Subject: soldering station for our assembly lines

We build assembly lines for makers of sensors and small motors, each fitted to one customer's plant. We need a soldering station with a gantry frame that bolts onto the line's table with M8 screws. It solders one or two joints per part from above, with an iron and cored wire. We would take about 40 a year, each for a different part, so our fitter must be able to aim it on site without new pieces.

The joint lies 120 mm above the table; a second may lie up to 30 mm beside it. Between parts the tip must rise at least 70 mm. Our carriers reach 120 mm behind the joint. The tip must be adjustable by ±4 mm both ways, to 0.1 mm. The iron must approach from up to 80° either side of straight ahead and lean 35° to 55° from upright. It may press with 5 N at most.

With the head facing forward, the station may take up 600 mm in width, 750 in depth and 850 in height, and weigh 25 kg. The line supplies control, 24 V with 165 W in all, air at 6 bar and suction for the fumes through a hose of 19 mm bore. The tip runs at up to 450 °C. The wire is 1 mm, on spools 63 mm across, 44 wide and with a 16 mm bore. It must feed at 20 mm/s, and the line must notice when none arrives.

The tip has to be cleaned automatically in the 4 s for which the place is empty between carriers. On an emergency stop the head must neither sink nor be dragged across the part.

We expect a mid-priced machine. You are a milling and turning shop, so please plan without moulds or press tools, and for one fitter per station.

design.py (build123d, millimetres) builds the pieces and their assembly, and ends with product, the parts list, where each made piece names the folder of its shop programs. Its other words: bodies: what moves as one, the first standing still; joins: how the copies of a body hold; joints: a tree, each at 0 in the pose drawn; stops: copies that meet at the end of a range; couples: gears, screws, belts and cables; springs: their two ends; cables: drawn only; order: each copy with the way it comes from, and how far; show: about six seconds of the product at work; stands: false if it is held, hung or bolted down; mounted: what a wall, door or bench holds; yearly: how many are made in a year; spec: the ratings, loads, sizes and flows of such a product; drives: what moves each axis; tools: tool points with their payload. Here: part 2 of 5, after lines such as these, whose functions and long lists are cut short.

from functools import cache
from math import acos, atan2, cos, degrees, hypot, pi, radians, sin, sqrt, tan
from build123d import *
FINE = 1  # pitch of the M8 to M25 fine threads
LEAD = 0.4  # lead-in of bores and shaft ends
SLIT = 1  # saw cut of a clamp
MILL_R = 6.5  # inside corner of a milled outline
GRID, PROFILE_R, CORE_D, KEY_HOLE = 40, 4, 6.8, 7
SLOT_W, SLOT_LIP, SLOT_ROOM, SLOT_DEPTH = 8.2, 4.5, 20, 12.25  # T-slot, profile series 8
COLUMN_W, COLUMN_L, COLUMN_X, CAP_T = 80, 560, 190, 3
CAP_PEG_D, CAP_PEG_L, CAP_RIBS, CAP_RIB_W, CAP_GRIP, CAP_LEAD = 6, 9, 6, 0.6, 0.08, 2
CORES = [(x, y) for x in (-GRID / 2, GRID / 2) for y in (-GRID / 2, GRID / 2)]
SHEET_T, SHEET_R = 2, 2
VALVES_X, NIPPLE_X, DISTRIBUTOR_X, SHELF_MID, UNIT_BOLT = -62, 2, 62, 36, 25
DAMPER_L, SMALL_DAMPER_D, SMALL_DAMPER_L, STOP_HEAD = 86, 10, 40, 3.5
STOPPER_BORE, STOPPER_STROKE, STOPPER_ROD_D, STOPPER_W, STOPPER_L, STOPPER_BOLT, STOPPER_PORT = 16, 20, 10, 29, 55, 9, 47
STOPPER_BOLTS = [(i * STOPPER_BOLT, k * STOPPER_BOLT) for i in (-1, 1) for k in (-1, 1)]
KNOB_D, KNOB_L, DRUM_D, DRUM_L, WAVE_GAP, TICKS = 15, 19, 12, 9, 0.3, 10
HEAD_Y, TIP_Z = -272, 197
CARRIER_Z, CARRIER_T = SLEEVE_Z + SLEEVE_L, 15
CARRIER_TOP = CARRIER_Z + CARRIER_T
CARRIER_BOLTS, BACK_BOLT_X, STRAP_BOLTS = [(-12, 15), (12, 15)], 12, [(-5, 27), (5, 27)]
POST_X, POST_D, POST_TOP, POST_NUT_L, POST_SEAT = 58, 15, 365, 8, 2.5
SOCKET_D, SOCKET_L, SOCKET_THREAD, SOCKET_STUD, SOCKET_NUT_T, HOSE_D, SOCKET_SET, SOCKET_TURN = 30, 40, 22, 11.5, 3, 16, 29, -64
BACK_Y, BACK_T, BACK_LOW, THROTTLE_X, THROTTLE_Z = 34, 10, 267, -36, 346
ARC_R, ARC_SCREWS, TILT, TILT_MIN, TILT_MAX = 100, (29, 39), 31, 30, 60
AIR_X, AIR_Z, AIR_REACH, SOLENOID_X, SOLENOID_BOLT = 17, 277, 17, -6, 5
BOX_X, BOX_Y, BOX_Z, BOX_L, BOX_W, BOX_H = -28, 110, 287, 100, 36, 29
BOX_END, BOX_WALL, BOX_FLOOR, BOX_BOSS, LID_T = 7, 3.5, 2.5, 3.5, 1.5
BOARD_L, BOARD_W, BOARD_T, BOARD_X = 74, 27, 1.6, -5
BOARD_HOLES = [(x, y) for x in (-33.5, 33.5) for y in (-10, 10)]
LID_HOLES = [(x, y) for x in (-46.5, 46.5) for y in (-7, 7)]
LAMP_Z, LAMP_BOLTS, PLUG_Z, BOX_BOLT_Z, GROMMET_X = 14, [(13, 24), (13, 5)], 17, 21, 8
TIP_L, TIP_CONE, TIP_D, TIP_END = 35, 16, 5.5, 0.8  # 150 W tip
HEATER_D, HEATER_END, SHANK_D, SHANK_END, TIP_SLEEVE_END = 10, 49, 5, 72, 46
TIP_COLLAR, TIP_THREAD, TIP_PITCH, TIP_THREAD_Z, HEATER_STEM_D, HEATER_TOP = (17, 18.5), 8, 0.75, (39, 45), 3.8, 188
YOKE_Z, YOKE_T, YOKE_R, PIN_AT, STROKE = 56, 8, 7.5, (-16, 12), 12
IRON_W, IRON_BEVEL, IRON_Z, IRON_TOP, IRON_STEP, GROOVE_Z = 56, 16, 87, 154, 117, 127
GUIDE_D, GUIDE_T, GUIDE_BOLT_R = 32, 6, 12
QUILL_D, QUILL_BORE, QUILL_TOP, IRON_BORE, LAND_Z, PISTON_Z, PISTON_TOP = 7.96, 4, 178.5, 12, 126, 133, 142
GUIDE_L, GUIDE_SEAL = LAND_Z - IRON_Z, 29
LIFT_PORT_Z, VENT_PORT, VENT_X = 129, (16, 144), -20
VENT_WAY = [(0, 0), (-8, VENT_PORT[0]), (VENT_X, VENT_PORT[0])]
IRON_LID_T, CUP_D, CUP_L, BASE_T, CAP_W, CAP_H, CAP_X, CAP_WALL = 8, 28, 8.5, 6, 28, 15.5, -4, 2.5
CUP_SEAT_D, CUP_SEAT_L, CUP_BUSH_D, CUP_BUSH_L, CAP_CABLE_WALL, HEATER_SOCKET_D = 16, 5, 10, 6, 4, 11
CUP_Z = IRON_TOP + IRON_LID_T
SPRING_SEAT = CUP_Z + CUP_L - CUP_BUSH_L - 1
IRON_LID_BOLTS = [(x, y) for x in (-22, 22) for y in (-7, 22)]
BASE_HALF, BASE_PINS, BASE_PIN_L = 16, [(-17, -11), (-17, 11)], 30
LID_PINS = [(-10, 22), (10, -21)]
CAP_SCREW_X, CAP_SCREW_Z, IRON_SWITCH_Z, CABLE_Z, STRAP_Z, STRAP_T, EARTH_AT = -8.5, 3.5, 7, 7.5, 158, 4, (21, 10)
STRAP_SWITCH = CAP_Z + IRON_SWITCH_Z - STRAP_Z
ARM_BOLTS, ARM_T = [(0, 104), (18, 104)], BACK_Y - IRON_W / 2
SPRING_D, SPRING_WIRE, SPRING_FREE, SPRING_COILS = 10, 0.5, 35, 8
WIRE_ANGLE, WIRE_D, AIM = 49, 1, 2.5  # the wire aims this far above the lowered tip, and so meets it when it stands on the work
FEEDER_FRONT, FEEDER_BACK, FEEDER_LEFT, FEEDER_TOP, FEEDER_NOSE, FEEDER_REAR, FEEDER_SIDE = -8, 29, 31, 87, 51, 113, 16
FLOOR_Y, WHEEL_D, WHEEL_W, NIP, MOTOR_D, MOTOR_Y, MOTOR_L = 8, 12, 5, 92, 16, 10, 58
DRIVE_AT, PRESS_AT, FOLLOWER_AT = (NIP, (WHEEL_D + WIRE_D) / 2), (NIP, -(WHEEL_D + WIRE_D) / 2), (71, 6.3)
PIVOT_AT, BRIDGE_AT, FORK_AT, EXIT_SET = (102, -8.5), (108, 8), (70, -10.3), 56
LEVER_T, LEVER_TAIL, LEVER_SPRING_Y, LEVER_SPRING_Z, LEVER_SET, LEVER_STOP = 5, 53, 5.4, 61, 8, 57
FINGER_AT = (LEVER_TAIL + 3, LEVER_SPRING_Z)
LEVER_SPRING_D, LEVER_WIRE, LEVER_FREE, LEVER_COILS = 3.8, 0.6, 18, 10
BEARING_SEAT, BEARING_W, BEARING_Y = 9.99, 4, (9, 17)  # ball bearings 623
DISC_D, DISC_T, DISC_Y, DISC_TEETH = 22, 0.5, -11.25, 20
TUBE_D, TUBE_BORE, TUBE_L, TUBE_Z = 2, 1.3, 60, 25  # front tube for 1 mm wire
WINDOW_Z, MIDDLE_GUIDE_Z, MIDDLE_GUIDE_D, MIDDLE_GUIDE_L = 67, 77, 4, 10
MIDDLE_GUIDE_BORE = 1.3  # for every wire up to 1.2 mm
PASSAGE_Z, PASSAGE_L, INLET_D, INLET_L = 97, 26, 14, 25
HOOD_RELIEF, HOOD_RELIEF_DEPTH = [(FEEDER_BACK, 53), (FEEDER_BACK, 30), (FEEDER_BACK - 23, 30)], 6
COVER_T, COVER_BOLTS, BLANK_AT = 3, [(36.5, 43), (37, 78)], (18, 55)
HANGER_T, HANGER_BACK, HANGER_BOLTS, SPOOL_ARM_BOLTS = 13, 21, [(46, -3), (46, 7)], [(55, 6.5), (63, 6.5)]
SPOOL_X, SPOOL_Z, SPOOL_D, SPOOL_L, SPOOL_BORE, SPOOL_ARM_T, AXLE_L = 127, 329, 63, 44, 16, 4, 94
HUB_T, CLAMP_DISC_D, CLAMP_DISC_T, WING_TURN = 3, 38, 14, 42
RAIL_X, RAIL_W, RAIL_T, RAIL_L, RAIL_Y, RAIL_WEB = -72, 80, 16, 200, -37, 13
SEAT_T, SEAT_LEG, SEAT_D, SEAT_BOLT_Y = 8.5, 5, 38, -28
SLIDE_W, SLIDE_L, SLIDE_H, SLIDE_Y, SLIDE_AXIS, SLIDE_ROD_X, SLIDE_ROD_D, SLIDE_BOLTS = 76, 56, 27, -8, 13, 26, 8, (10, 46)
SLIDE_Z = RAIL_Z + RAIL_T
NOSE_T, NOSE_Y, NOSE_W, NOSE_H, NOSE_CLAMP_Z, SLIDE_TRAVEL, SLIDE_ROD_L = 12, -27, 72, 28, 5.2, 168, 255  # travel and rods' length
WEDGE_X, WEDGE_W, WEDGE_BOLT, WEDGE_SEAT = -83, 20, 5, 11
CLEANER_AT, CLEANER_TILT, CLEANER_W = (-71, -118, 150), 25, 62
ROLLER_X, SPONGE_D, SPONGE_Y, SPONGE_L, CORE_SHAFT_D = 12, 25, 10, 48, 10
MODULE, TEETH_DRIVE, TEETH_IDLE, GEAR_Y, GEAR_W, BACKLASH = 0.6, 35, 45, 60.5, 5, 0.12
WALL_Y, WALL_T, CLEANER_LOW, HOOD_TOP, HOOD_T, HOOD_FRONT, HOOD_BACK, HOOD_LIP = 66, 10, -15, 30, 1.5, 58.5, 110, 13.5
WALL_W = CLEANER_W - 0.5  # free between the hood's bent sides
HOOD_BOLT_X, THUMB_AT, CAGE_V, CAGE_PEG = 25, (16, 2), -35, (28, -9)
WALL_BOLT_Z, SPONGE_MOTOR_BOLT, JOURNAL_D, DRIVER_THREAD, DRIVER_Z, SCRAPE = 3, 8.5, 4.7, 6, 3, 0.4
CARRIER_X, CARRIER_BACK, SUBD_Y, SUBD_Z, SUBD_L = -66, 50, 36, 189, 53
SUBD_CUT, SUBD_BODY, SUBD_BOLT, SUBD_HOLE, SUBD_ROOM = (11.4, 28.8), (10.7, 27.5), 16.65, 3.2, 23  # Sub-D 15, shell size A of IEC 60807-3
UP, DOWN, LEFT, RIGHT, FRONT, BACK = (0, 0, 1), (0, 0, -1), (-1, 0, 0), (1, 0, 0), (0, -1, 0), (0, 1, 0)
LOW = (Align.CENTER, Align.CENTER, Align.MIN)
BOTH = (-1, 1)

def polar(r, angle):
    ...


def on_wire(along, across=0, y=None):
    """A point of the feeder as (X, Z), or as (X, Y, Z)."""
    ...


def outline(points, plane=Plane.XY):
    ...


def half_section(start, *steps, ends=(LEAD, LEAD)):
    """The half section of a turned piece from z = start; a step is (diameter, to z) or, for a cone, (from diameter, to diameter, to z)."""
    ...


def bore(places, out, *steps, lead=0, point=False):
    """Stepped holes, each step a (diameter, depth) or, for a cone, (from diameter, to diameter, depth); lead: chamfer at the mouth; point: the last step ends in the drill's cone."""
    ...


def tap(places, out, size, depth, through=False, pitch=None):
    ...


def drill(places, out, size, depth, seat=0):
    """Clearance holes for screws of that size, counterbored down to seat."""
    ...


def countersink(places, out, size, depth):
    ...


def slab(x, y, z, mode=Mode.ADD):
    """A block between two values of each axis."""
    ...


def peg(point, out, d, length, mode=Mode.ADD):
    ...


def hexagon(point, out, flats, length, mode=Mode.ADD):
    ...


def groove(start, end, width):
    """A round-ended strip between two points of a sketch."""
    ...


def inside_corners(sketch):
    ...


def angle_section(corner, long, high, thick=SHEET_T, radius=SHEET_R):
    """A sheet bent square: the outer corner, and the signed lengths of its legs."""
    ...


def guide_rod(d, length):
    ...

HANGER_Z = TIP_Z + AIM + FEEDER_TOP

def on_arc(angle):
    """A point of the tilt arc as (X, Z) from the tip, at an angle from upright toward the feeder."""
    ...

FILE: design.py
def make_back_plate():
    """Its origin lies level with the tip, the centre of its arc slot."""
    low, top, tower = BACK_LOW - TIP_Z, CARRIER_TOP - TIP_Z, THROTTLE_Z - TIP_Z
    first, last = ARC_SCREWS[0] - TILT_MAX + degrees(0.05 / ARC_R), ARC_SCREWS[1] - TILT_MIN - degrees(0.05 / ARC_R)
    air = AIR_Z - TIP_Z
    with BuildPart() as plate:
        with BuildSketch(Plane.XZ):
            Polygon((-52, low), (28, low), (28, top), (-22, top), (-29, tower), (-43, tower), (-62, 103), (-62, low + 8), align=None)
            fillet(vertices().sort_by_distance((-22, top, 0))[0], MILL_R)
            SlotArc(Edge.make_circle(ARC_R, start_angle=90 - last, end_angle=90 - first), 5.1, mode=Mode.SUBTRACT)
        extrude(amount=-BACK_T)
        drill([(s * BACK_BOLT_X, BACK_T, top - CARRIER_T / 2) for s in BOTH], BACK, 5, BACK_T)
        # air ways
        bore([(THROTTLE_X, BACK_T / 2, tower)], UP, (5, 6), (4.2, 15.5), point=True)
        bore([(THROTTLE_X, BACK_T, tower - 12)], BACK, (5, 4.2), (4.2, 7), point=True)
        bore([(28, BACK_T / 2, air)], RIGHT, (4, 5), (3.3, 28 - SOLENOID_X - 8), point=True)
        bore([(AIR_X, 0, air)], FRONT, (5, 4.2), (4.2, 7), point=True)
        bore([(SOLENOID_X + 9, BACK_T, air)], BACK, (2, BACK_T / 2))
        tap([(SOLENOID_X, BACK_T, air + s * SOLENOID_BOLT + 1) for s in BOTH], BACK, 3, BACK_T, through=True)
    return plate.part


def make_tilt_arm():
    with BuildPart() as arm:
        with BuildSketch(Plane.XZ) as shape:
            Polygon((-9, 95), (24, 88), (60, 68), (72, 80), (50, 103), (28, 113), (-9, 113), align=None)
            fillet(shape.vertices(), 4)
        extrude(amount=-ARM_T)
        countersink([(x, ARM_T, z) for x, z in ARM_BOLTS], BACK, 5, ARM_T)
        tap([(on_arc(a)[0], ARM_T, on_arc(a)[1]) for a in ARC_SCREWS], BACK, 5, ARM_T, through=True)
    return arm.part


BOX_FRONT, BOX_STRAP_W, BOX_STRAP_T, BOX_STRAP_R, BOX_STRAP_END, BOX_STRAP_LOW, EARTH_TAG = BOX_Y - BOX_W / 2, 36, 3, 4, 21, 15, (-12, 54)


def make_box_strap():
    top = CARRIER_TOP - BOX_Z + BOX_STRAP_T
    with BuildPart() as strap:
        extrude(Plane.YZ * angle_section((BOX_FRONT, top), BOX_STRAP_END - BOX_FRONT, BOX_STRAP_LOW - top, BOX_STRAP_T, BOX_STRAP_R), BOX_STRAP_W / 2, both=True)
        drill([(x, y, top) for x, y in STRAP_BOLTS], UP, 3, BOX_STRAP_T)
        drill([(x, BOX_FRONT, BOX_BOLT_Z) for x, _ in STRAP_BOLTS], BACK, 3, BOX_STRAP_T)
        tap([(*EARTH_TAG, top)], UP, 3, BOX_STRAP_T, through=True)
    return strap.part


def make_board_box():
    with BuildPart() as box:
        Box(BOX_L, BOX_W, BOX_H, align=LOW)
        with BuildSketch(Plane.XY.offset(BOX_FLOOR + BOX_BOSS)):
            RectangleRounded(BOX_L - 2 * BOX_END, BOX_W - 2 * BOX_WALL, 3.5)
        extrude(amount=BOX_H, mode=Mode.SUBTRACT)
        with BuildSketch(Plane.XY.offset(BOX_FLOOR)):  # room for the leads under the board
            with Locations((BOARD_X, 0)):
                RectangleRounded(BOARD_L - 13, BOX_W - 2 * BOX_WALL, 3.5)
                RectangleRounded(BOARD_L, 10, 3.5)
        extrude(amount=BOX_BOSS, mode=Mode.SUBTRACT)
        tap([(BOARD_X + x, y, BOX_FLOOR + BOX_BOSS) for x, y in BOARD_HOLES], UP, 2.5, BOX_FLOOR + BOX_BOSS, through=True)
        tap([(x, y, BOX_H) for x, y in LID_HOLES], UP, 2.5, 5.5)
        tap([(x - BOX_X, -BOX_W / 2, BOX_BOLT_Z) for x, _ in STRAP_BOLTS], FRONT, 3, BOX_WALL, through=True)
        tap([(BOX_L / 2, 0, PLUG_Z)], RIGHT, 12, BOX_END, through=True, pitch=FINE)
        bore([(-BOX_L / 2, 0, LAMP_Z)], LEFT, (6.5, BOX_END))
        tap([(-BOX_L / 2, y, z) for y, z in LAMP_BOLTS], LEFT, 2.5, 5.3)
    return box.part


def make_box_lid():
    with BuildPart() as lid:
        Box(BOX_L, BOX_W, LID_T, align=LOW)
        drill([(x, y, LID_T) for x, y in LID_HOLES], UP, 2.5, LID_T)
        bore([(GROMMET_X, 0, LID_T)], UP, (15, LID_T))  # passes the widest plug
    return lid.part


def make_lamp_plate():
    with BuildPart() as plate:
        slab((-BOX_W / 2, BOX_W / 2), (0, BOX_H), (0, LID_T))
        bore([(0, LAMP_Z, LID_T)], UP, (5.1, LID_T))
        drill([(-y, z, LID_T) for y, z in LAMP_BOLTS], UP, 2.5, LID_T)
    return plate.part


def make_head_board():
    with BuildPart() as board:
        with BuildSketch():
            RectangleRounded(BOARD_L, BOARD_W, 3)
            with Locations(*BOARD_HOLES):
                Circle(2.7 / 2, mode=Mode.SUBTRACT)
        extrude(amount=BOARD_T)
    return board.part


# ================================================================ iron
def iron_section():
    h = IRON_W / 2
    return outline([(-h, h), (-h, IRON_BEVEL - h), (IRON_BEVEL - h, -h), (h - IRON_BEVEL, -h), (h, IRON_BEVEL - h), (h, h)])


GUIDE_BOLTS = [polar(GUIDE_BOLT_R, a) for a in (-45, 75, 195)]


def make_iron_housing():
    h, length = IRON_W / 2, IRON_TOP - IRON_Z
    with BuildPart() as housing:
        extrude(iron_section(), length)
        extrude(Pos(0, 0, length) * outline([(h - 8, 8 - h), (h, 20 - h), (h + 3, 8 - h)]), IRON_TOP - IRON_STEP, dir=DOWN, mode=Mode.SUBTRACT)
        with BuildSketch(Plane.XZ.offset(h)):  # groove for the switch strap's tail
            with Locations((0, length)):
                SlotCenterToCenter(2 * (IRON_TOP - GROOVE_Z), 10, rotation=90)
        extrude(amount=-2, mode=Mode.SUBTRACT)
        for z, out in ((0, DOWN), (length, UP)):  # one bore is both cylinder and guide seat
            bore([(0, 0, z)], out, (IRON_BORE, length / 2), lead=LEAD)
        bore([(*PIN_AT, 0)], DOWN, (4.1, 23), (3.9, 25), point=True)
        tap([(x, y, 0) for x, y in GUIDE_BOLTS], DOWN, 3, 7.5)
        tap([(x, y, length) for x, y in IRON_LID_BOLTS], UP, 4, 9.5)
        bore([(x, y, length) for x, y in LID_PINS], UP, (2.97, 6), (2.8, 7), point=True)
        bore([(x, y, length) for x, y in BASE_PINS], UP, (3.5, 9), point=True)
        tap([(x, h, z - IRON_Z) for x, z in ARM_BOLTS], BACK, 5, 11.5)
        bore([(-h, 0, LIFT_PORT_Z - IRON_Z)], LEFT, (5, 6), (4.2, 10), (3, h - 5))
        bore([(-h, VENT_PORT[0], VENT_PORT[1] - IRON_Z)], LEFT, (5, 5.2), (4.2, 10), point=True)
        bore([(VENT_X, VENT_PORT[0], length)], UP, (2, IRON_TOP - VENT_PORT[1]))
    return housing.part


def make_iron_lid():
    with BuildPart() as lid:
        extrude(iron_section(), IRON_LID_T)
        bore([(0, 0, IRON_LID_T)], UP, (CUP_SEAT_D, CUP_SEAT_L + 0.2), (SPRING_D + 0.4, IRON_LID_T), lead=LEAD)
        drill([(x, y, IRON_LID_T) for x, y in IRON_LID_BOLTS], UP, 4, IRON_LID_T, 4.2)
        bore([(x, y, IRON_LID_T) for x, y in BASE_PINS], UP, (3.2, IRON_LID_T), lead=0.3)
        bore([(x, y, 0) for x, y in LID_PINS], DOWN, (3.03, 4.5), (2.8, 5.5), lead=0.3, point=True)  # dowels keep the upper bearing in line with the guide
        tap([(*EARTH_AT, IRON_LID_T)], UP, 5, IRON_LID_T, through=True)
        tap([(0, -IRON_W / 2, STRAP_Z - IRON_TOP)], FRONT, 4, 8.5)
        with BuildSketch():  # vents the room above the piston
            for start, end in zip(VENT_WAY, VENT_WAY[1:]):
                groove(start, end, 2.5)
        extrude(amount=1, mode=Mode.SUBTRACT)
    return lid.part


def make_spring_cup():
    """Seats the spring and holds the quill's upper bearing."""
    with BuildPart() as cup:
        revolve(half_section(-CUP_SEAT_L, (CUP_SEAT_D + 0.04, 0), (CUP_D, CUP_L)))
        bore([(0, 0, -CUP_SEAT_L)], DOWN, (SPRING_D + 0.4, CUP_SEAT_L + SPRING_SEAT - CUP_Z), lead=LEAD)
        bore([(0, 0, CUP_L)], UP, (CUP_BUSH_D, CUP_BUSH_L), (8.3, CUP_L), lead=0.3)
    return cup.part


def make_plug_base():
    """Rides on the quill with the socket and the cap, so no lead bends inside; the cable's loop takes the stroke."""
    inner = CAP_W / 2 - CAP_WALL - 0.1
    with BuildPart() as base:
        slab((-21, 15), (-BASE_HALF, BASE_HALF), (0, BASE_T))
        chamfer(base.edges().filter_by(Axis.Z), 1.5)
        for side in BOTH:  # lugs for the cap
            slab((CAP_SCREW_X - 3, CAP_SCREW_X + 3), (side * 6, side * inner), (BASE_T, BASE_T + 6.5))
            tap([(CAP_SCREW_X, side * inner, BASE_T + CAP_SCREW_Z)], (0, side, 0), 2.5, inner - 6, through=True)
        bore([(0, 0, 0)], DOWN, (8, BASE_T), lead=LEAD)
        tap([(0, -BASE_HALF, BASE_T / 2)], FRONT, 3, BASE_HALF, through=True)
        bore([(x, y, 0) for x, y in BASE_PINS], DOWN, (2.97, BASE_T), lead=0.3)
    return base.part


def make_plug_cap():
    with BuildPart() as cap:
        with BuildSketch():
            RectangleRounded(CAP_W, CAP_W, 5)
        extrude(amount=CAP_H)
        fillet(cap.faces().sort_by(Axis.Z)[-1].edges(), 3)
        with BuildSketch():
            with Locations(((CAP_CABLE_WALL - CAP_WALL) / 2, 0)):
                RectangleRounded(CAP_W - CAP_WALL - CAP_CABLE_WALL, CAP_W - 2 * CAP_WALL, 3)
        extrude(amount=CAP_H - CAP_WALL, mode=Mode.SUBTRACT)
        for side in BOTH:
            drill([(CAP_SCREW_X - CAP_X, side * CAP_W / 2, CAP_SCREW_Z)], (0, side, 0), 2.5, CAP_WALL + 1)
        tap([(-CAP_W / 2, 0, CABLE_Z)], LEFT, 10, CAP_CABLE_WALL + 1, through=True, pitch=FINE)
    return cap.part


def make_switch_strap():
    top = STRAP_SWITCH + 5
    with BuildPart() as strap:
        with BuildSketch():
            Polygon((-7, top), (-7, -10), (-2.5, -12), (-2.5, -23), (2.5, -23), (2.5, -12), (7, -10), (7, top), align=None)
            SlotCenterToCenter(5, 4.5, rotation=90, mode=Mode.SUBTRACT)
        extrude(amount=STRAP_T)
        tap([(0, STRAP_SWITCH, STRAP_T)], UP, 5, STRAP_T, through=True, pitch=0.5)
    return strap.part


def make_iron_guide():
    with BuildPart() as guide:
        revolve(half_section(-GUIDE_T, (GUIDE_D, 0), (IRON_BORE - 0.03, GUIDE_SEAL - 1), (9.6, GUIDE_SEAL + 1), (IRON_BORE - 0.03, GUIDE_L)))
        bore([(0, 0, -GUIDE_T)], DOWN, (8, GUIDE_T + GUIDE_L), lead=LEAD)
        drill([(x, y, 0) for x, y in GUIDE_BOLTS], UP, 3, GUIDE_T)
    return guide.part


def make_quill():
    with BuildPart() as quill:
        revolve(half_section(0, (QUILL_D, QUILL_TOP - YOKE_Z)))
        bore([(0, 0, 0)], DOWN, (SHANK_D, SHANK_END - YOKE_Z + 1), (SHANK_D - 0.2, SHANK_END - YOKE_Z + 2), (QUILL_BORE, QUILL_TOP - YOKE_Z), lead=0.3)
        bore([(QUILL_D / 2, 0, YOKE_T / 2)], RIGHT, (3.4, QUILL_D / 2))
    return quill.part


def make_iron_piston():
    # a floating PTFE ring seals the piston and a narrow gap the quill, since rubber would drag more than the spring presses
    neck, top = PISTON_Z - LAND_Z, PISTON_TOP - LAND_Z
    with BuildPart() as piston:
        revolve(half_section(0, (10, neck), (IRON_BORE - 0.08, neck + 2.5), (9.8, neck + 4.5), (IRON_BORE - 0.08, top), ends=(0.2, 0.2)))
        bore([(0, 0, top)], UP, (8, top), lead=0.3)
    return piston.part


def make_iron_spring():
    # 1.1 N on the piston when down, 2 N when up, and the quill's weight adds 1 N; the coil is drawn as a tube
    with BuildPart() as spring:
        Cylinder(SPRING_D / 2, SPRING_SEAT - PISTON_TOP, align=LOW)
        Cylinder(SPRING_D / 2 - SPRING_WIRE, SPRING_SEAT - PISTON_TOP, align=LOW, mode=Mode.SUBTRACT)
    return spring.part


def make_yoke():
    with BuildPart() as yoke:
        with BuildSketch() as shape:
            Circle(YOKE_R)
            groove((0, 0), PIN_AT, 9)
            fillet(inside_corners(shape), 3.5)
        extrude(amount=YOKE_T)
        bore([(0, 0, YOKE_T)], UP, (8, YOKE_T), lead=LEAD)
        bore([(*PIN_AT, YOKE_T)], UP, (3.97, YOKE_T), lead=0.3)
        tap([(YOKE_R, 0, YOKE_T / 2)], RIGHT, 3, YOKE_R, through=True)
    return yoke.part


def make_tip_sleeve():
    """Screws onto the heater and draws the tip's collar against its nose."""
    length = TIP_SLEEVE_END - TIP_CONE
    with BuildPart() as sleeve:
        revolve(half_section(TIP_CONE, (HEATER_D, TIP_SLEEVE_END), ends=(0.8, 0.2)))
        bore([(0, 0, TIP_SLEEVE_END)], UP, (TIP_THREAD, 9), (7.3, TIP_SLEEVE_END - TIP_COLLAR[0]), (TIP_D + 0.1, length))
    return sleeve.part


# ================================================================ feeder (origin where the wire aims)
WIRE_WAY, WIRE_ACROSS = Vector(on_wire(1, 0, 0)), Vector(on_wire(0, 1, 0))


def feeder_outline():
    s, c = sin(radians(WIRE_ANGLE)), cos(radians(WIRE_ANGLE))
    return [on_wire(FEEDER_NOSE, (FEEDER_LEFT - FEEDER_NOSE * s) / c), on_wire(FEEDER_NOSE, FEEDER_SIDE), on_wire(FEEDER_REAR, FEEDER_SIDE),
            on_wire(FEEDER_REAR, (FEEDER_REAR * c - FEEDER_TOP) / s), (FEEDER_LEFT, FEEDER_TOP)]


def make_feeder_body():
    with BuildPart() as body:
        extrude(outline(feeder_outline(), Plane.XZ.offset(-FEEDER_FRONT)), FEEDER_BACK - FEEDER_FRONT, dir=BACK)
        with BuildSketch(Plane.XZ.offset(-FEEDER_FRONT)):  # room for the wheels and the lever
            for place, r in ((FOLLOWER_AT, 7.5), (DRIVE_AT, 7.5), ((NIP, -7.5), 8), (PIVOT_AT, 5)):
                with Locations(on_wire(*place)):
                    Circle(r)
            with Locations((FINGER_AT[0], LEVER_STOP)):  # its lower wall stops the empty lever with the rollers 0.7 apart
                RectangleRounded(15, 13, 3.5, align=(Align.CENTER, Align.MIN))
        extrude(amount=FEEDER_FRONT - FLOOR_Y, mode=Mode.SUBTRACT)
        with BuildSketch(Plane.YZ.offset(FEEDER_LEFT)):
            with Locations((-3, 62)):
                SlotCenterToCenter(24, 2.6, rotation=90)
        extrude(amount=1, mode=Mode.SUBTRACT)
        extrude(outline(HOOD_RELIEF, Plane.YZ.offset(FEEDER_LEFT)), HOOD_RELIEF_DEPTH, dir=RIGHT, mode=Mode.SUBTRACT)  # clears the cleaner's hood
        bore([on_wire(*DRIVE_AT, FEEDER_BACK)], BACK, (MOTOR_D, FEEDER_BACK - MOTOR_Y), (13, FEEDER_BACK - FLOOR_Y), lead=LEAD)
        bore([on_wire(*FOLLOWER_AT, FEEDER_BACK)], BACK, (BEARING_SEAT, FEEDER_BACK - BEARING_Y[0]), (8, FEEDER_BACK - FLOOR_Y), lead=0.3)
        tap([on_wire(*PIVOT_AT, FLOOR_Y)], FRONT, 3, 6.9)
        tap([on_wire(*BRIDGE_AT, FEEDER_FRONT), *[(x, FEEDER_FRONT, z) for x, z in COVER_BOLTS]], FRONT, 3, 6.5)
        tap([on_wire(*FORK_AT, FEEDER_FRONT)], FRONT, 2, 5)
        tap([(x, y, FEEDER_TOP) for x, y in HANGER_BOLTS], UP, 4, 8.5)
        bore([(FEEDER_LEFT, LEVER_SPRING_Y, LEVER_SPRING_Z)], LEFT, (5, LEVER_SET + 2), (4.2, LEVER_TAIL - FEEDER_LEFT))
        bore([(FEEDER_LEFT, *BLANK_AT)], LEFT, (14, 6))
        bore([on_wire(FEEDER_NOSE, 0, 0)], -WIRE_WAY, (5, MIDDLE_GUIDE_Z + 1 - FEEDER_NOSE), (MIDDLE_GUIDE_D, 38))
        bore([on_wire(FEEDER_REAR, 0, 0)], WIRE_WAY, (5, 19))
        bore([on_wire(EXIT_SET, FEEDER_SIDE, 0)], WIRE_ACROSS, (3, FEEDER_SIDE))
        bore([on_wire(FEEDER_REAR, DRIVE_AT[1], 20)], WIRE_WAY, (3, FEEDER_REAR - NIP - MOTOR_D / 2 + 1))
    return body.part


def make_feeder_cover():
    with BuildPart() as cover:
        with BuildSketch() as shape:
            Polygon((32, 39), (41, 39), (41, 58), (51.5, 58), (51.5, 66), (58.5, 66), (58.5, 58), (62, 58), (66, 66), (62, 74), (62, 86), (32, 86), align=None)  # notched for the finger pin
            fillet(shape.vertices(), 1.5)
        extrude(amount=COVER_T)
        drill([(x, z, COVER_T) for x, z in COVER_BOLTS], UP, 3, COVER_T)
    return cover.part


def make_lever_bridge():
    with BuildPart() as bridge:
        with BuildSketch():
            ends = [Vector(on_wire(*p)) for p in (PIVOT_AT, BRIDGE_AT)]
            with Locations(Location((ends[0] + ends[1]) / 2, degrees(atan2((ends[1] - ends[0]).Y, (ends[1] - ends[0]).X)))):
                RectangleRounded((ends[1] - ends[0]).length + 8, 8, 1)
        extrude(amount=COVER_T)
        drill([(*on_wire(*p), COVER_T) for p in (PIVOT_AT, BRIDGE_AT)], UP, 3, COVER_T)
    return bridge.part


def make_lever():
    """Its origin is the pivot."""
    pivot = Vector(on_wire(*PIVOT_AT))
    roller, tail = Vector(on_wire(*PRESS_AT)) - pivot, Vector(FINGER_AT) - pivot
    with BuildPart() as lever:
        with BuildSketch():
            Circle(4.2)
            groove((0, 0), roller, 6)
            groove(roller, tail + Vector(1, 0.5), 5)
            with Locations(tail):
                RectangleRounded(6, 7, 1)
        extrude(amount=LEVER_T - 0.1)
        bore([(0, 0, LEVER_T - 0.1)], UP, (5, LEVER_T), lead=0.3)
        bore([(roller.X, roller.Y, LEVER_T - 0.1)], UP, (3, LEVER_T), lead=0.3)
        bore([(tail.X, tail.Y, LEVER_T - 0.1)], UP, (2.97, LEVER_T), lead=0.3)  # a pin here lifts the roller, with 9 N, to thread the wire
    return lever.part


def make_pivot_bush():
    with BuildPart() as bush:
        revolve(half_section(0, (4.95, LEVER_T), (6, FLOOR_Y - FEEDER_FRONT), ends=(0.2, 0.3)))
        bore([(0, 0, 0)], DOWN, (3.1, FLOOR_Y - FEEDER_FRONT))
    return bush.part


def make_roller_pin():
    with BuildPart() as pin:
        revolve(half_section(0, (3.03, 4.7), (3.95, 4.7 + WHEEL_W + 0.6), (6, 11.5), ends=(0.3, 0.3)))
    return pin.part


def make_press_roller():
    with BuildPart() as roller:
        revolve(half_section(0, (WHEEL_D, WHEEL_W + 0.4), ends=(0.3, 0.3)))
        bore([(0, 0, 0)], DOWN, (4, WHEEL_W + 0.4))
    return roller.part


def make_drive_wheel():
    with BuildPart() as wheel:
        revolve(half_section(-WHEEL_W / 2, (WHEEL_D, WHEEL_W / 2), (9, 7.5), ends=(0.3, 0.3)))
        fillet(wheel.edges().filter_by_position(Axis.Z, WHEEL_W / 2, WHEEL_W / 2).filter_by(GeomType.CIRCLE).sort_by(SortBy.RADIUS)[0], 0.8)
        bore([(0, 0, 7.5)], UP, (3, 10), lead=0.3)
        tap([(4.5, 0, 5.2)], RIGHT, 2.5, 9, through=True)
    return wheel.part


def make_lever_spring():
    # 14 N on the lever, 17 N on the wire; the coil is drawn as a tube
    length = LEVER_TAIL - FEEDER_LEFT - LEVER_SET
    with BuildPart() as spring:
        Cylinder(LEVER_SPRING_D / 2, length, align=LOW)
        Cylinder(LEVER_SPRING_D / 2 - LEVER_WIRE, length, align=LOW, mode=Mode.SUBTRACT)
    return spring.part


def make_sliding_wheel():
    """Rolls on the wire with an O-ring as its tyre, and carries the slotted disc; Z points to the front."""
    with BuildPart() as wheel:
        revolve(half_section(-BEARING_Y[0], (4.2, 1 - FLOOR_Y), (10, -1.075), (8.2, 1.075), (10, -DISC_Y), (6, 14), ends=(0, 0.3)))
        bore([(0, 0, -BEARING_Y[0])], DOWN, (2.97, 14 + BEARING_Y[0]))
    return wheel.part


def make_bearing_spacer():
    """Between the outer rings."""
    length = BEARING_Y[1] - BEARING_Y[0] - BEARING_W
    with BuildPart() as spacer:
        revolve(half_section(0, (9.9, length), ends=(0.2, 0.2)))
        bore([(0, 0, 0)], DOWN, (8, length))
    return spacer.part


def make_slotted_disc():
    with BuildPart() as disc:
        with BuildSketch():
            Circle(DISC_D / 2)
            Circle(3.05, mode=Mode.SUBTRACT)
            with PolarLocations(DISC_D / 2, DISC_TEETH):
                Rectangle(5, 1.5, mode=Mode.SUBTRACT)
        extrude(amount=DISC_T)
    return disc.part


def make_exit_guide():
    with BuildPart() as guide:
        revolve(half_section(TUBE_Z + 1 - FEEDER_NOSE, (3, 6, -10), (6, 0), (4.96, 11), ends=(0, LEAD)))
        bore([(0, 0, 11)], UP, (3, 21), (TUBE_D + 0.05, 40))
    return guide.part


def make_front_tube():
    with BuildPart() as tube:
        Cylinder(TUBE_D / 2, TUBE_L, align=LOW)
        Cylinder(TUBE_BORE / 2, TUBE_L, align=LOW, mode=Mode.SUBTRACT)
        slab((0, TUBE_D), (-TUBE_D, TUBE_D), (WINDOW_Z - TUBE_Z, TUBE_L), Mode.SUBTRACT)  # open to its end, so it slides past the sliding wheel's tyre
    return tube.part


def make_middle_guide():
    """Its cone takes the wire from the rollers; it holds and closes the front tube's open end."""
    with BuildPart() as guide:
        revolve(half_section(0, (4.8, 1), (MIDDLE_GUIDE_D + 0.03, MIDDLE_GUIDE_L), ends=(0.2, 0.3)))
        bore([(0, 0, 0)], DOWN, (TUBE_D + 0.1, TUBE_Z + TUBE_L - MIDDLE_GUIDE_Z + 0.2), lead=0.6)
        bore([(0, 0, MIDDLE_GUIDE_L)], UP, (MIDDLE_GUIDE_BORE, MIDDLE_GUIDE_L), lead=0.9)
    return guide.part


def make_wire_passage():
    with BuildPart() as passage:
        revolve(half_section(0, (2.4, 3.8, 3), (3.8, 7), (5, PASSAGE_L), ends=(0, 0.6)))
        bore([(0, 0, PASSAGE_L)], UP, (2, 17), (1.3, PASSAGE_L))
    return passage.part


def make_inlet_guide():
    with BuildPart() as guide:
        revolve(half_section(0, (INLET_D, INLET_L), ends=(LEAD, 1)))
        bore([(0, 0, 0)], DOWN, (5, 11.5), (4.2, 14), (2.5, INLET_L))
        slab((-INLET_D, INLET_D), (-0.75, 0.75), (INLET_L - 6, INLET_L), Mode.SUBTRACT)  # for the user's felt wiper
    return guide.part


def make_feeder_hanger():
    with BuildPart() as hanger:
        slab((41, 68), (-11, HANGER_BACK), (0, HANGER_T))
        slab((41, 68), (-11, FEEDER_FRONT), (0, 3), Mode.SUBTRACT)
        tap([(POST_X, 0, HANGER_T)], UP, 10, HANGER_T, through=True, pitch=FINE)
        drill([(x, y, HANGER_T) for x, y in HANGER_BOLTS], UP, 4, HANGER_T, 4.2)
        tap([(x, HANGER_BACK, z) for x, z in SPOOL_ARM_BOLTS], BACK, 4, 9.5)
    return hanger.part


def make_spool_arm():
    x, z = SPOOL_X, SPOOL_Z - HANGER_Z
    with BuildPart() as arm:
        with BuildSketch() as shape:
            Polygon((50, 1), (92, 1), (x + 15, z + 1), (x, z + 16), (x - 16, z + 1), (68, 13), (50, 13), align=None)
            fillet(shape.vertices(), 3)
        extrude(amount=SPOOL_ARM_T)
        drill([(*p, SPOOL_ARM_T) for p in SPOOL_ARM_BOLTS], UP, 4, SPOOL_ARM_T)
        tap([(x, z, SPOOL_ARM_T)], UP, 5, SPOOL_ARM_T, through=True)
    return arm.part


def make_spool_axle():
    with BuildPart() as axle:
        revolve(half_section(-9, (5, -1.3), (3.8, 0), (6, AXLE_L - 9), ends=(0.6, 0.5)))
    return axle.part


def make_spool_hub():
    with BuildPart() as hub:
        revolve(half_section(0, (24, HUB_T - 0.2), (SPOOL_BORE - 0.3, 14)))
        bore([(0, 0, 14)], UP, (6.1, 14))
    return hub.part


def make_clamp_disc():
    with BuildPart() as disc:
        revolve(half_section(-8, (SPOOL_BORE - 0.3, 0.2), (36, 3), (33, 5), (CLAMP_DISC_D, CLAMP_DISC_T)))
        bore([(0, 0, CLAMP_DISC_T)], UP, (6.1, CLAMP_DISC_T + 8))
        tap([(CLAMP_DISC_D / 2, 0, 9.5)], RIGHT, 4, CLAMP_DISC_D / 2, through=True)
    return disc.part


# ================================================================ cleaner
def make_cleaner_seat():
    """Two stand side by side."""
    with BuildPart() as seat:
        slab((-GRID / 2, GRID / 2), (-SEAT_T, 0), (1 - GRID, 0))
        chamfer(seat.edges().filter_by(Axis.Y).group_by(Axis.Z)[0], 1)
        slab((-GRID / 2, GRID / 2), (-SEAT_D, 0), (-SEAT_LEG, 0))
        countersink([(0, -SEAT_T, -GRID / 2)], FRONT, 8, SEAT_T)
        drill([(s * (GRID / 2 - RAIL_WEB), SEAT_BOLT_Y, 0) for s in BOTH], UP, 5, SEAT_LEG)
    return seat.part


RAIL_VOIDS = [(-28, 17), (0, 14), (28, 17)]  # middle and width
RAIL_TAPS = [(s * RAIL_WEB, y - RAIL_Y) for s in BOTH for y in (SEAT_BOLT_Y, *(SLIDE_Y + b for b in SLIDE_BOLTS))]


def rail_section():
    with BuildSketch() as section:
        RectangleRounded(RAIL_W, RAIL_T, 2)
        for x, w in RAIL_VOIDS:
            with Locations((x, 0)):
                RectangleRounded(w, RAIL_T - 6, 2, mode=Mode.SUBTRACT)
    return section.sketch


def make_cleaner_rail():
    with BuildPart() as rail:
        extrude(Plane.XZ * rail_section(), -RAIL_L)
        tap([(x, y, RAIL_T / 2) for x, y in RAIL_TAPS], UP, 5, RAIL_T, through=True)
    return rail.part


def make_cleaner_block():
    rods = [s * SLIDE_ROD_X for s in BOTH]
    with BuildPart() as block:
        slab((-SLIDE_W / 2, SLIDE_W / 2), (0, SLIDE_L), (0, SLIDE_H))
        chamfer(block.edges().filter_by(Axis.Z), 1)
        for y, out in ((0, FRONT), (SLIDE_L, BACK)):
            bore([(x, y, SLIDE_AXIS) for x in rods], out, (10, SLIDE_L / 2), lead=LEAD)
        bore([(0, SLIDE_L, SLIDE_AXIS)], BACK, (12, 14.5), (10.8, SLIDE_L))  # nose thread M12 x 1.25, ISO 6432
        drill([(s * RAIL_WEB, y, SLIDE_H) for s in BOTH for y in SLIDE_BOLTS], UP, 5, SLIDE_H, 5.5)
    return block.part


WEDGE_BOLTS = [WEDGE_X + s * WEDGE_BOLT for s in BOTH]


def make_nose_plate():
    with BuildPart() as plate:
        slab((-NOSE_W / 2, NOSE_W / 2), (0, NOSE_T), (0.5, NOSE_H))
        for side in BOTH:
            bore([(side * SLIDE_ROD_X, NOSE_T, SLIDE_AXIS)], BACK, (SLIDE_ROD_D, NOSE_T), lead=LEAD)
            slab((side * SLIDE_ROD_X - SLIT / 2, side * SLIDE_ROD_X + SLIT / 2), (0, NOSE_T), (0, SLIDE_AXIS), Mode.SUBTRACT)
            bore([(side * NOSE_W / 2, NOSE_T / 2, NOSE_CLAMP_Z)], (side, 0, 0), (6, 3.2), (3.4, NOSE_W / 2 - SLIDE_ROD_X), (3, 16.5), (2.5, 17.5), point=True)
        drill([(0, NOSE_T, SLIDE_AXIS)], BACK, 4, NOSE_T)
        tap([(-RAIL_WEB, NOSE_T, SLIDE_AXIS)], BACK, 4, NOSE_T, through=True)
        tap([(x - RAIL_X, NOSE_T / 2, NOSE_H) for x in WEDGE_BOLTS], UP, 4, 8.2)
    return plate.part


def make_cleaner_rod():
    return guide_rod(SLIDE_ROD_D, SLIDE_ROD_L)


CLEANER = Pos(*CLEANER_AT) * Rot(CLEANER_TILT, 0, 0)
PLUG_CARRIER = Pos(0, NOSE_Y + NOSE_T / 2, SLIDE_Z + NOSE_H)
WEDGE = PLUG_CARRIER * Pos(WEDGE_X, 0, SHEET_T)
WALL_BOLTS = [WEDGE_X - CLEANER_AT[0] + s * 6 for s in BOTH]

def wall_back(x, z):
    """A point on the back of the cleaner's wall, as the wedge has it."""
    return (WEDGE.inverse() * CLEANER * Pos(x, WALL_Y + WALL_T, z)).position


def make_wedge():
    """Holds the cleaner at its slope."""
    top, low = wall_back(0, 10), wall_back(0, CLEANER_LOW + 1)
    with BuildPart() as wedge:
        with BuildSketch(Plane.YZ):
            Polygon((top.Y, top.Z), (low.Y, low.Z), (-9, 0), (6, 0), (6, WEDGE_SEAT), (-6, WEDGE_SEAT), (-20, top.Z + 4), align=None)
            fillet(vertices().sort_by_distance((-6, WEDGE_SEAT, 0))[0], 4.5)
        extrude(amount=WEDGE_W / 2, both=True)
        drill([(x - WEDGE_X, 0, 0) for x in WEDGE_BOLTS], DOWN, 4, WEDGE_SEAT)
        tap([wall_back(x, WALL_BOLT_Z) for x in WALL_BOLTS], (0, *polar(-1, CLEANER_TILT)), 3, 7.5)
    return wedge.part


CARRIER_FRONT, CARRIER_END, SUBD_MID, SUBD_HIGH = -6, CARRIER_BACK - PLUG_CARRIER.position.Y, SUBD_Y - PLUG_CARRIER.position.Y, SUBD_Z - PLUG_CARRIER.position.Z
CARRIER_NEAR = 2 * SUBD_MID - CARRIER_END


def make_plug_carrier():
    """Runs back over the guide block and stands up to take the cleaner's socket."""
    end, mid, high, near, left = CARRIER_END, SUBD_MID, SUBD_HIGH, CARRIER_NEAR, WEDGE_X - WEDGE_W / 2
    with BuildPart() as carrier:
        extrude(Plane.XZ.offset(-end) * angle_section((CARRIER_X + SHEET_T, 0), left - CARRIER_X - SHEET_T, high + SUBD_ROOM), end - near)
        slab((left, WEDGE_X + WEDGE_W / 2), (CARRIER_FRONT, near), (0, SHEET_T))
        drill([(x, 0, SHEET_T) for x in WEDGE_BOLTS], UP, 4, SHEET_T)
        slab((CARRIER_X, CARRIER_X + SHEET_T), *[(c - w / 2, c + w / 2) for c, w in zip((mid, high), SUBD_CUT)], Mode.SUBTRACT)
        with BuildSketch(Plane.YZ.offset(CARRIER_X)):  # the screws' holes open into the cut-out
            groove((mid, high - SUBD_BOLT), (mid, high + SUBD_BOLT), SUBD_HOLE)
        extrude(amount=SHEET_T, mode=Mode.SUBTRACT)
    return carrier.part


def make_cleaner_wall():
    with BuildPart() as wall:
        slab((-WALL_W / 2, WALL_W / 2), (0, WALL_T), (CLEANER_LOW, HOOD_TOP))
        chamfer(wall.edges().filter_by(Axis.Y).group_by(Axis.Z)[-1], 1.5)
        bore([(-ROLLER_X, 0, 0)], FRONT, (5, WALL_T), lead=0.3)
        bore([(ROLLER_X, 0, 0)], FRONT, (9, WALL_T), lead=0.3)
        drill([(ROLLER_X, 0, s * SPONGE_MOTOR_BOLT) for s in BOTH], FRONT, 3, WALL_T, 3.5)
        drill([(x, 0, WALL_BOLT_Z) for x in WALL_BOLTS], FRONT, 3, WALL_T, 4)
        bore([(s * CAGE_PEG[0], 0, CAGE_PEG[1]) for s in BOTH], FRONT, (3.5, WALL_T))
        tap([(s * HOOD_BOLT_X, WALL_T / 2, HOOD_TOP) for s in BOTH], UP, 3, 8)
    return wall.part


HOOD_ARM = 12.5


def make_hood():
    half, top, bend = CLEANER_W / 2 + HOOD_T, HOOD_TOP + HOOD_T, 2 * HOOD_T
    with BuildPart() as hood:
        with BuildSketch(Plane.XZ) as section:  # top and sides
            Polygon((-half, CLEANER_LOW), (HOOD_T - half, CLEANER_LOW), (HOOD_T - half, HOOD_TOP), (half - HOOD_T, HOOD_TOP), (half - HOOD_T, CLEANER_LOW), (half, CLEANER_LOW), (half, top), (-half, top), align=None)
            fillet(section.vertices().group_by(Axis.Y)[-2], HOOD_T)
            fillet(section.vertices().group_by(Axis.Y)[-1], bend)
        extrude(amount=-HOOD_BACK)
        slab((-half, half), (0, HOOD_FRONT + bend), (HOOD_ARM, top), Mode.SUBTRACT)
        with BuildSketch(Plane.YZ) as lip:
            Polygon((HOOD_FRONT, HOOD_LIP), (HOOD_FRONT + HOOD_T, HOOD_LIP), (HOOD_FRONT + HOOD_T, HOOD_TOP), (HOOD_FRONT + bend + 1, HOOD_TOP), (HOOD_FRONT + bend + 1, top), (HOOD_FRONT, top), align=None)
            fillet(lip.vertices().sort_by_distance((HOOD_FRONT + HOOD_T, HOOD_TOP, 0))[0], HOOD_T)
            fillet(lip.vertices().sort_by_distance((HOOD_FRONT, top, 0))[0], bend)
        extrude(amount=half - bend - 0.5, both=True)  # relieved beside the side bends
        drill([(s * HOOD_BOLT_X, WALL_Y + WALL_T / 2, top) for s in BOTH], UP, 3, HOOD_T)
        drill([(-half, *THUMB_AT)], LEFT, 3, HOOD_T)
    return hood.part


def make_cage():
    """Tray, front bearings and scrapers of the sponges in one; it pulls out to the front for emptying."""
    half = CLEANER_W / 2 - 0.3
    with BuildPart() as cage:
        with BuildSketch(Plane.XZ):
            Polygon((-half, 10), (-half, CLEANER_LOW), (0, CAGE_V), (half, CLEANER_LOW), (half, 10), align=None)
        extrude(amount=-WALL_Y)
        with BuildSketch(Plane.XZ.offset(-2.5)):
            Polygon((2.2 - half, 11), (2.2 - half, CLEANER_LOW + 1.2), (0, CAGE_V + 2.6), (half - 2.2, CLEANER_LOW + 1.2), (half - 2.2, 11), align=None)
        extrude(amount=2.5 + 2 - WALL_Y, mode=Mode.SUBTRACT)
        slab((5 - half, half - 5), (WALL_Y - 2, WALL_Y), (CLEANER_LOW, 11), Mode.SUBTRACT)
        slab((3.9 - half, half - 3.9), (WALL_Y - 2, WALL_Y), (CLEANER_LOW + 9.5, 11), Mode.SUBTRACT)
        with BuildSketch(Plane.XZ):  # the front dips between the sponges
            Polygon((-27, 11), (-23, 3), (-6, 3), (0, -3), (6, 3), (23, 3), (27, 11), align=None)
        extrude(amount=-2.5, mode=Mode.SUBTRACT)
        for side in BOTH:
            x = side * ROLLER_X
            slab((x - 2.5, x + 2.5), (-1.5, 0), (-26, -5))  # rib
            bore([(x, 2.5, 0)], BACK, (JOURNAL_D + 0.5, 2.5), lead=1.2)  # this cone and the journal's gather the splayed roller
            slab((x - 2, x + 2), (0, 2.5), (0, 4), Mode.SUBTRACT)
            slab((x + side * 5, x + side * 6), (0, 2.5), (-5, 4), Mode.SUBTRACT)
            slab((side * (ROLLER_X + SPONGE_D / 2 - SCRAPE), side * half), (SPONGE_Y, SPONGE_Y + SPONGE_L), (-1.5, 0))  # scraper
            extrude(outline([(side * half, CLEANER_LOW), (side * 14, -25.9), (side * 14, -24.1), (side * half, CLEANER_LOW + 1.8)], Plane.XZ), 5, dir=FRONT)  # drip lip
            peg((side * CAGE_PEG[0], WALL_Y, CAGE_PEG[1]), BACK, 3, 5)
        peg((-half, *THUMB_AT), RIGHT, 7, 5.5)
        bore([(-half, *THUMB_AT)], LEFT, (4, 4.5))
    return cage.part


def gear_outline(teeth):
    pitch = MODULE * teeth / 2
    base, tip, root = pitch * cos(radians(20)), pitch + MODULE, pitch - 1.25 * MODULE
    involute = lambda r: degrees(tan(acos(min(base / r, 1))) - acos(min(base / r, 1)))
    half = lambda r: 90 / teeth - degrees(BACKLASH / 2 / pitch) + involute(pitch) - involute(r)
    with BuildSketch() as gear:
        with BuildLine():
            for k in range(teeth):
                a, radii = 360 * k / teeth, (root, (root + tip) / 2, tip)
                for side in BOTH:
                    ThreePointArc(*[polar(r, a + side * half(r)) for r in radii])
                ThreePointArc(polar(tip, a - half(tip)), polar(tip, a), polar(tip, a + half(tip)))
                ThreePointArc(polar(root, a + half(root)), polar(root, a + 180 / teeth), polar(root, a + 360 / teeth - half(root)))
        make_face()
    return gear.sketch


def gear_blank(teeth, journal):
    """Z runs back from the cage's front."""
    with BuildPart() as blank:
        nose = (2.5, JOURNAL_D, 0), (JOURNAL_D, DRIVER_Z), (DRIVER_THREAD, SPONGE_Y - 2), (4.6, SPONGE_Y)
        revolve(half_section(-2, *nose, (CORE_SHAFT_D, GEAR_Y), (MODULE * (teeth + 2), GEAR_Y + GEAR_W), (CORE_SHAFT_D, GEAR_Y + GEAR_W + 0.3), (journal - 0.08, WALL_Y + 8), ends=(0, LEAD)))
        if teeth == TEETH_DRIVE:
            bore([(0, 0, WALL_Y + 8)], UP, (4.1, 9), lead=0.3, point=True)
    return blank.part


def geared_shaft(teeth, journal):
    with BuildPart() as shaft:
        add(gear_blank(teeth, journal))
        peg((0, 0, GEAR_Y), UP, MODULE * (teeth + 3), GEAR_W, Mode.SUBTRACT)
        extrude(Pos(0, 0, GEAR_Y) * gear_outline(teeth), GEAR_W)
        if teeth == TEETH_DRIVE:
            bore([(0, 0, WALL_Y + 8)], UP, (4.1, 9), point=True)
            slab((-journal, journal), (-1.05, 1.05), (WALL_Y + 4, WALL_Y + 8), Mode.SUBTRACT)  # takes the motor's drive pin
    return shaft.part


def make_drive_shaft():
    return geared_shaft(TEETH_DRIVE, 9)


def make_idle_shaft():
    return geared_shaft(TEETH_IDLE, 5)


def make_end_driver():
    """Screwed on finger-tight; it comes off to change the sponge."""
    with BuildPart() as driver:
        revolve(half_section(DRIVER_Z, (10, 5), (16, 7), (20, SPONGE_Y), ends=(0.3, 0.3)))
        tap([(0, 0, SPONGE_Y)], UP, DRIVER_THREAD, SPONGE_Y, through=True)
    return driver.part


# ================================================================ standard parts
HEADS = {2: (3.8, 1.5), 2.5: (4.5, 2), 3: (5.5, 2.5), 4: (7, 3), 5: (8.5, 4), 6: (10, 5), 8: (13, 6)}  # head and key of ISO 4762
DOMES = {2.5: (4.7, 1.5), 3: (5.7, 2), 4: (7.6, 2.5), 5: (9.5, 3), 8: (14, 5)}  # head and key of ISO 7380


@cache
def cap_screw(d, length):
    with BuildPart() as screw:
        revolve(half_section(-length, (d, 0), (HEADS[d][0], d), ends=(0.12 * d, 0.1 * d)))
        hexagon((0, 0, d), DOWN, HEADS[d][1], 0.55 * d, Mode.SUBTRACT)
    return screw.part


@cache
def button_screw(d, length):
    head = DOMES[d][0]
    with BuildPart() as screw:
        revolve(half_section(-length, (d, 0), (head, 0.08 * d), (head, 0.9 * head, 0.22 * d), (0.9 * head, 0.7 * head, 0.42 * d), (0.7 * head, 0.45 * head, 0.55 * d), ends=(0.1 * d, 0)))
        hexagon((0, 0, 0.55 * d), DOWN, DOMES[d][1], 0.35 * d, Mode.SUBTRACT)
    return screw.part


@cache
def flat_screw(d, length):
    with BuildPart() as screw:
        revolve(half_section(-length, (d, -0.62 * d), (d, 2.24 * d, 0), ends=(0.1 * d, 0)))
        hexagon((0, 0, 0), DOWN, DOMES[d][1], 0.44 * d, Mode.SUBTRACT)
    return screw.part


@cache
def hex_screw(length):
    """ISO 4017, M5."""
    with BuildPart() as screw:
        revolve(half_section(-length, (5, 0), ends=(0.6, 0)))
        hexagon((0, 0, 0), UP, 8, STOP_HEAD)
    return screw.part


@cache
def set_screw(d, length):
    with BuildPart() as screw:
        revolve(half_section(-length, (d, 0), ends=(0.12 * d, 0)))
        hexagon((0, 0, 0), DOWN, d / 2, min(0.5 * d, 0.4 * length), Mode.SUBTRACT)
    return screw.part


@cache
def nut(d, flats, high):
    with BuildPart() as part:
        hexagon((0, 0, 0), UP, flats, high)
        bore([(0, 0, high)], UP, (d, high))
    return part.part


@cache
def ring(inside, outside, high):
    with BuildPart() as part:
        Cylinder(outside / 2, high, align=LOW)
        bore([(0, 0, high)], UP, (inside, high))
    return part.part


@cache
def dowel(d, length):
    with BuildPart() as pin:
        revolve(half_section(0, (d, length), ends=(0.1 * d, 0.1 * d)))
    return pin.part


@cache
def o_ring(inside, cord):
    with BuildPart() as seal:
        Torus((inside + cord) / 2, cord / 2)
    return seal.part


@cache
def slot_nut(d, holes=(0,)):
    half = [(3.9, -1), (3.9, -SLOT_LIP), (6.9, -SLOT_LIP), (6.9, -8), (4, -10.5)]
    with BuildPart() as part:
        extrude(outline([*half, *[(-y, z) for y, z in half[::-1]]], Plane.YZ), max(holes) + 11, both=True)
        bore([(x, 0, 0) for x in holes], UP, (d, 11))
    return part.part


def make_wave_washer():
    """A bowed washer, drawn at its free height; it is fitted 0.05 short of flat, which is all the screw's end play."""
    thick, rise = 0.25, WAVE_GAP + 0.15
    with BuildPart() as washer:
        with BuildSketch(Plane.XZ):
            with BuildLine():
                for z in (0, thick):
                    ThreePointArc((-4.6, z), (0, z + rise - thick), (4.6, z))
                for x in (-4.6, 4.6):
                    Line((x, 0), (x, thick))
            make_face()
        extrude(amount=5, both=True)
        add(ring(4.3, 9, rise), mode=Mode.INTERSECT)
    return washer.part


def make_insert():
    with BuildPart() as insert:
        peg((0, 0, 0), DOWN, 4, 4)
        bore([(0, 0, 0)], UP, (3, 4))
    return insert.part


def make_circlip():
    with BuildPart() as clip:
        add(ring(19, 24, 1.2))
        slab((-1.5, 1.5), (0, 13), (0, 1.2), Mode.SUBTRACT)
    return clip.part


# ================================================================ bought units
def make_column_cap():
    """Its pegs have play in the column's cores and grip by thin ribs, which crush where the pitches differ."""
    tip, crest = CAP_PEG_D / 2 - 0.2, (CORE_D + CAP_GRIP) / 2
    rib = Solid.extrude(outline([(tip, 0), (crest, 0), (crest, CAP_LEAD - CAP_PEG_L), (tip, -CAP_PEG_L)], Plane.XZ.offset(CAP_RIB_W / 2)), (0, CAP_RIB_W, 0))
    with BuildPart() as cap:
        with BuildSketch():
            RectangleRounded(COLUMN_W, COLUMN_W, PROFILE_R)
        extrude(amount=CAP_T)
        fillet(cap.faces().sort_by(Axis.Z)[-1].edges(), 2)
        for x, y in CORES:
            peg((x, y, 0), DOWN, CAP_PEG_D, CAP_PEG_L)
        with Locations(*CORES), PolarLocations(0, CAP_RIBS):
            add(rib)
    return cap.part


def make_rail_cap():
    with BuildPart() as cap:
        with BuildSketch():
            RectangleRounded(RAIL_W, RAIL_T, 2)
        extrude(amount=CAP_T)
        with BuildSketch():
            with Locations(*[(x, 0) for x, _ in RAIL_VOIDS[::2]]):
                RectangleRounded(RAIL_VOIDS[0][1] + 0.04, RAIL_T - 5.96, 2)
        extrude(amount=-6)
    return cap.part


VALVE_X = {"cleaner": -22.5, "head": -7.5, "lift": 7.5, "cross": 22.5}
VALVE_PORTS = {(name, side): (x, side * 9, 44) for name, x in VALVE_X.items() for side in ((-1,) if name == "head" else BOTH)}
GLANDS = [(x, y, 44) for x in (-26, -13, 0, 13, 26) for y in (-11, 11)]
SIDE_GLAND = (41, 0, 20)


def make_valve_terminal():
    with BuildPart() as terminal:
        Box(64, 44, 14, align=LOW)
        for x in VALVE_X.values():
            slab((x - 7, x + 7), (-20, 20), (14, 38))
        for x, y, z in VALVE_PORTS.values():
            peg((x, y, z), DOWN, 9, 6)
        bore(VALVE_PORTS.values(), UP, (4.2, 5))
        peg((-15, 22, 7), BACK, 12, 12)  # supply
        peg((15, 22, 7), BACK, 10, 16)  # silencer
        bore([(s * UNIT_BOLT, 0, 0) for s in BOTH], DOWN, (4, 9))
    return terminal.part


def make_distributor():
    with BuildPart() as box:
        Box(66, 46, 36, align=LOW)
        fillet(box.edges().filter_by(Axis.Z), 4)
        for x, y, z in GLANDS:
            peg((x, y, z), DOWN, 12.5, 8)
        bore(GLANDS, UP, (8.2, 6))
        peg(SIDE_GLAND, LEFT, 12.5, 8)
        bore([SIDE_GLAND], RIGHT, (8.2, 6))
        slab((-26.5, 26.5), (23, 24), (21.5, 34))  # Sub-D 25
        slab((-19.5, 19.5), (24, 30), (23.5, 32))
        peg((0, 23, 11), BACK, 18, 12)  # round connector of the heater
        bore([(s * UNIT_BOLT, 0, 0) for s in BOTH], DOWN, (4, 9))
    return box.part


def make_suction_elbow():
    with BuildPart() as elbow:
        Box(26, 26, 36, align=LOW)
        peg((0, 0, 36), UP, 21, 18)
        peg((0, 13, 23), BACK, 19, 22)
        bore([(0, 0, 54)], UP, (HOSE_D + 0.4, 14), (14, 38))
        bore([(0, 35, 23)], BACK, (14, 35))
        bore([(0, 0, 0)], DOWN, (4, 9))
    return elbow.part


def make_damper():
    # its nose is the stop; the plunger stands 8 out until the block meets it, and is drawn home
    with BuildPart() as damper:
        revolve(half_section(0, (12, DAMPER_L - 8), (10, DAMPER_L), ends=(0.8, 0.3)))
    return damper.part


def make_small_damper():
    # its nose is the stop; the plunger stands 6 out, and is drawn home
    with BuildPart() as damper:
        revolve(half_section(0, (SMALL_DAMPER_D, SMALL_DAMPER_L - 4), (8, SMALL_DAMPER_L), ends=(0.6, 0.3)))
    return damper.part


def make_stopper_cylinder():
    """Z runs back from its front face, Y up."""
    with BuildPart() as case:
        Box(STOPPER_W, STOPPER_W, STOPPER_L, align=LOW)
        chamfer(case.edges().filter_by(Axis.Z), 2.5)
        bore([(0, 0, 0)], DOWN, (STOPPER_ROD_D + 0.06, 22), (STOPPER_BORE, 22 + STOPPER_STROKE + 8))
        bore([(x, y, 0) for x, y in STOPPER_BOLTS], DOWN, (4, 11))
        bore([(0, STOPPER_W / 2, STOPPER_PORT)], BACK, (5, 4.5))
    return case.part
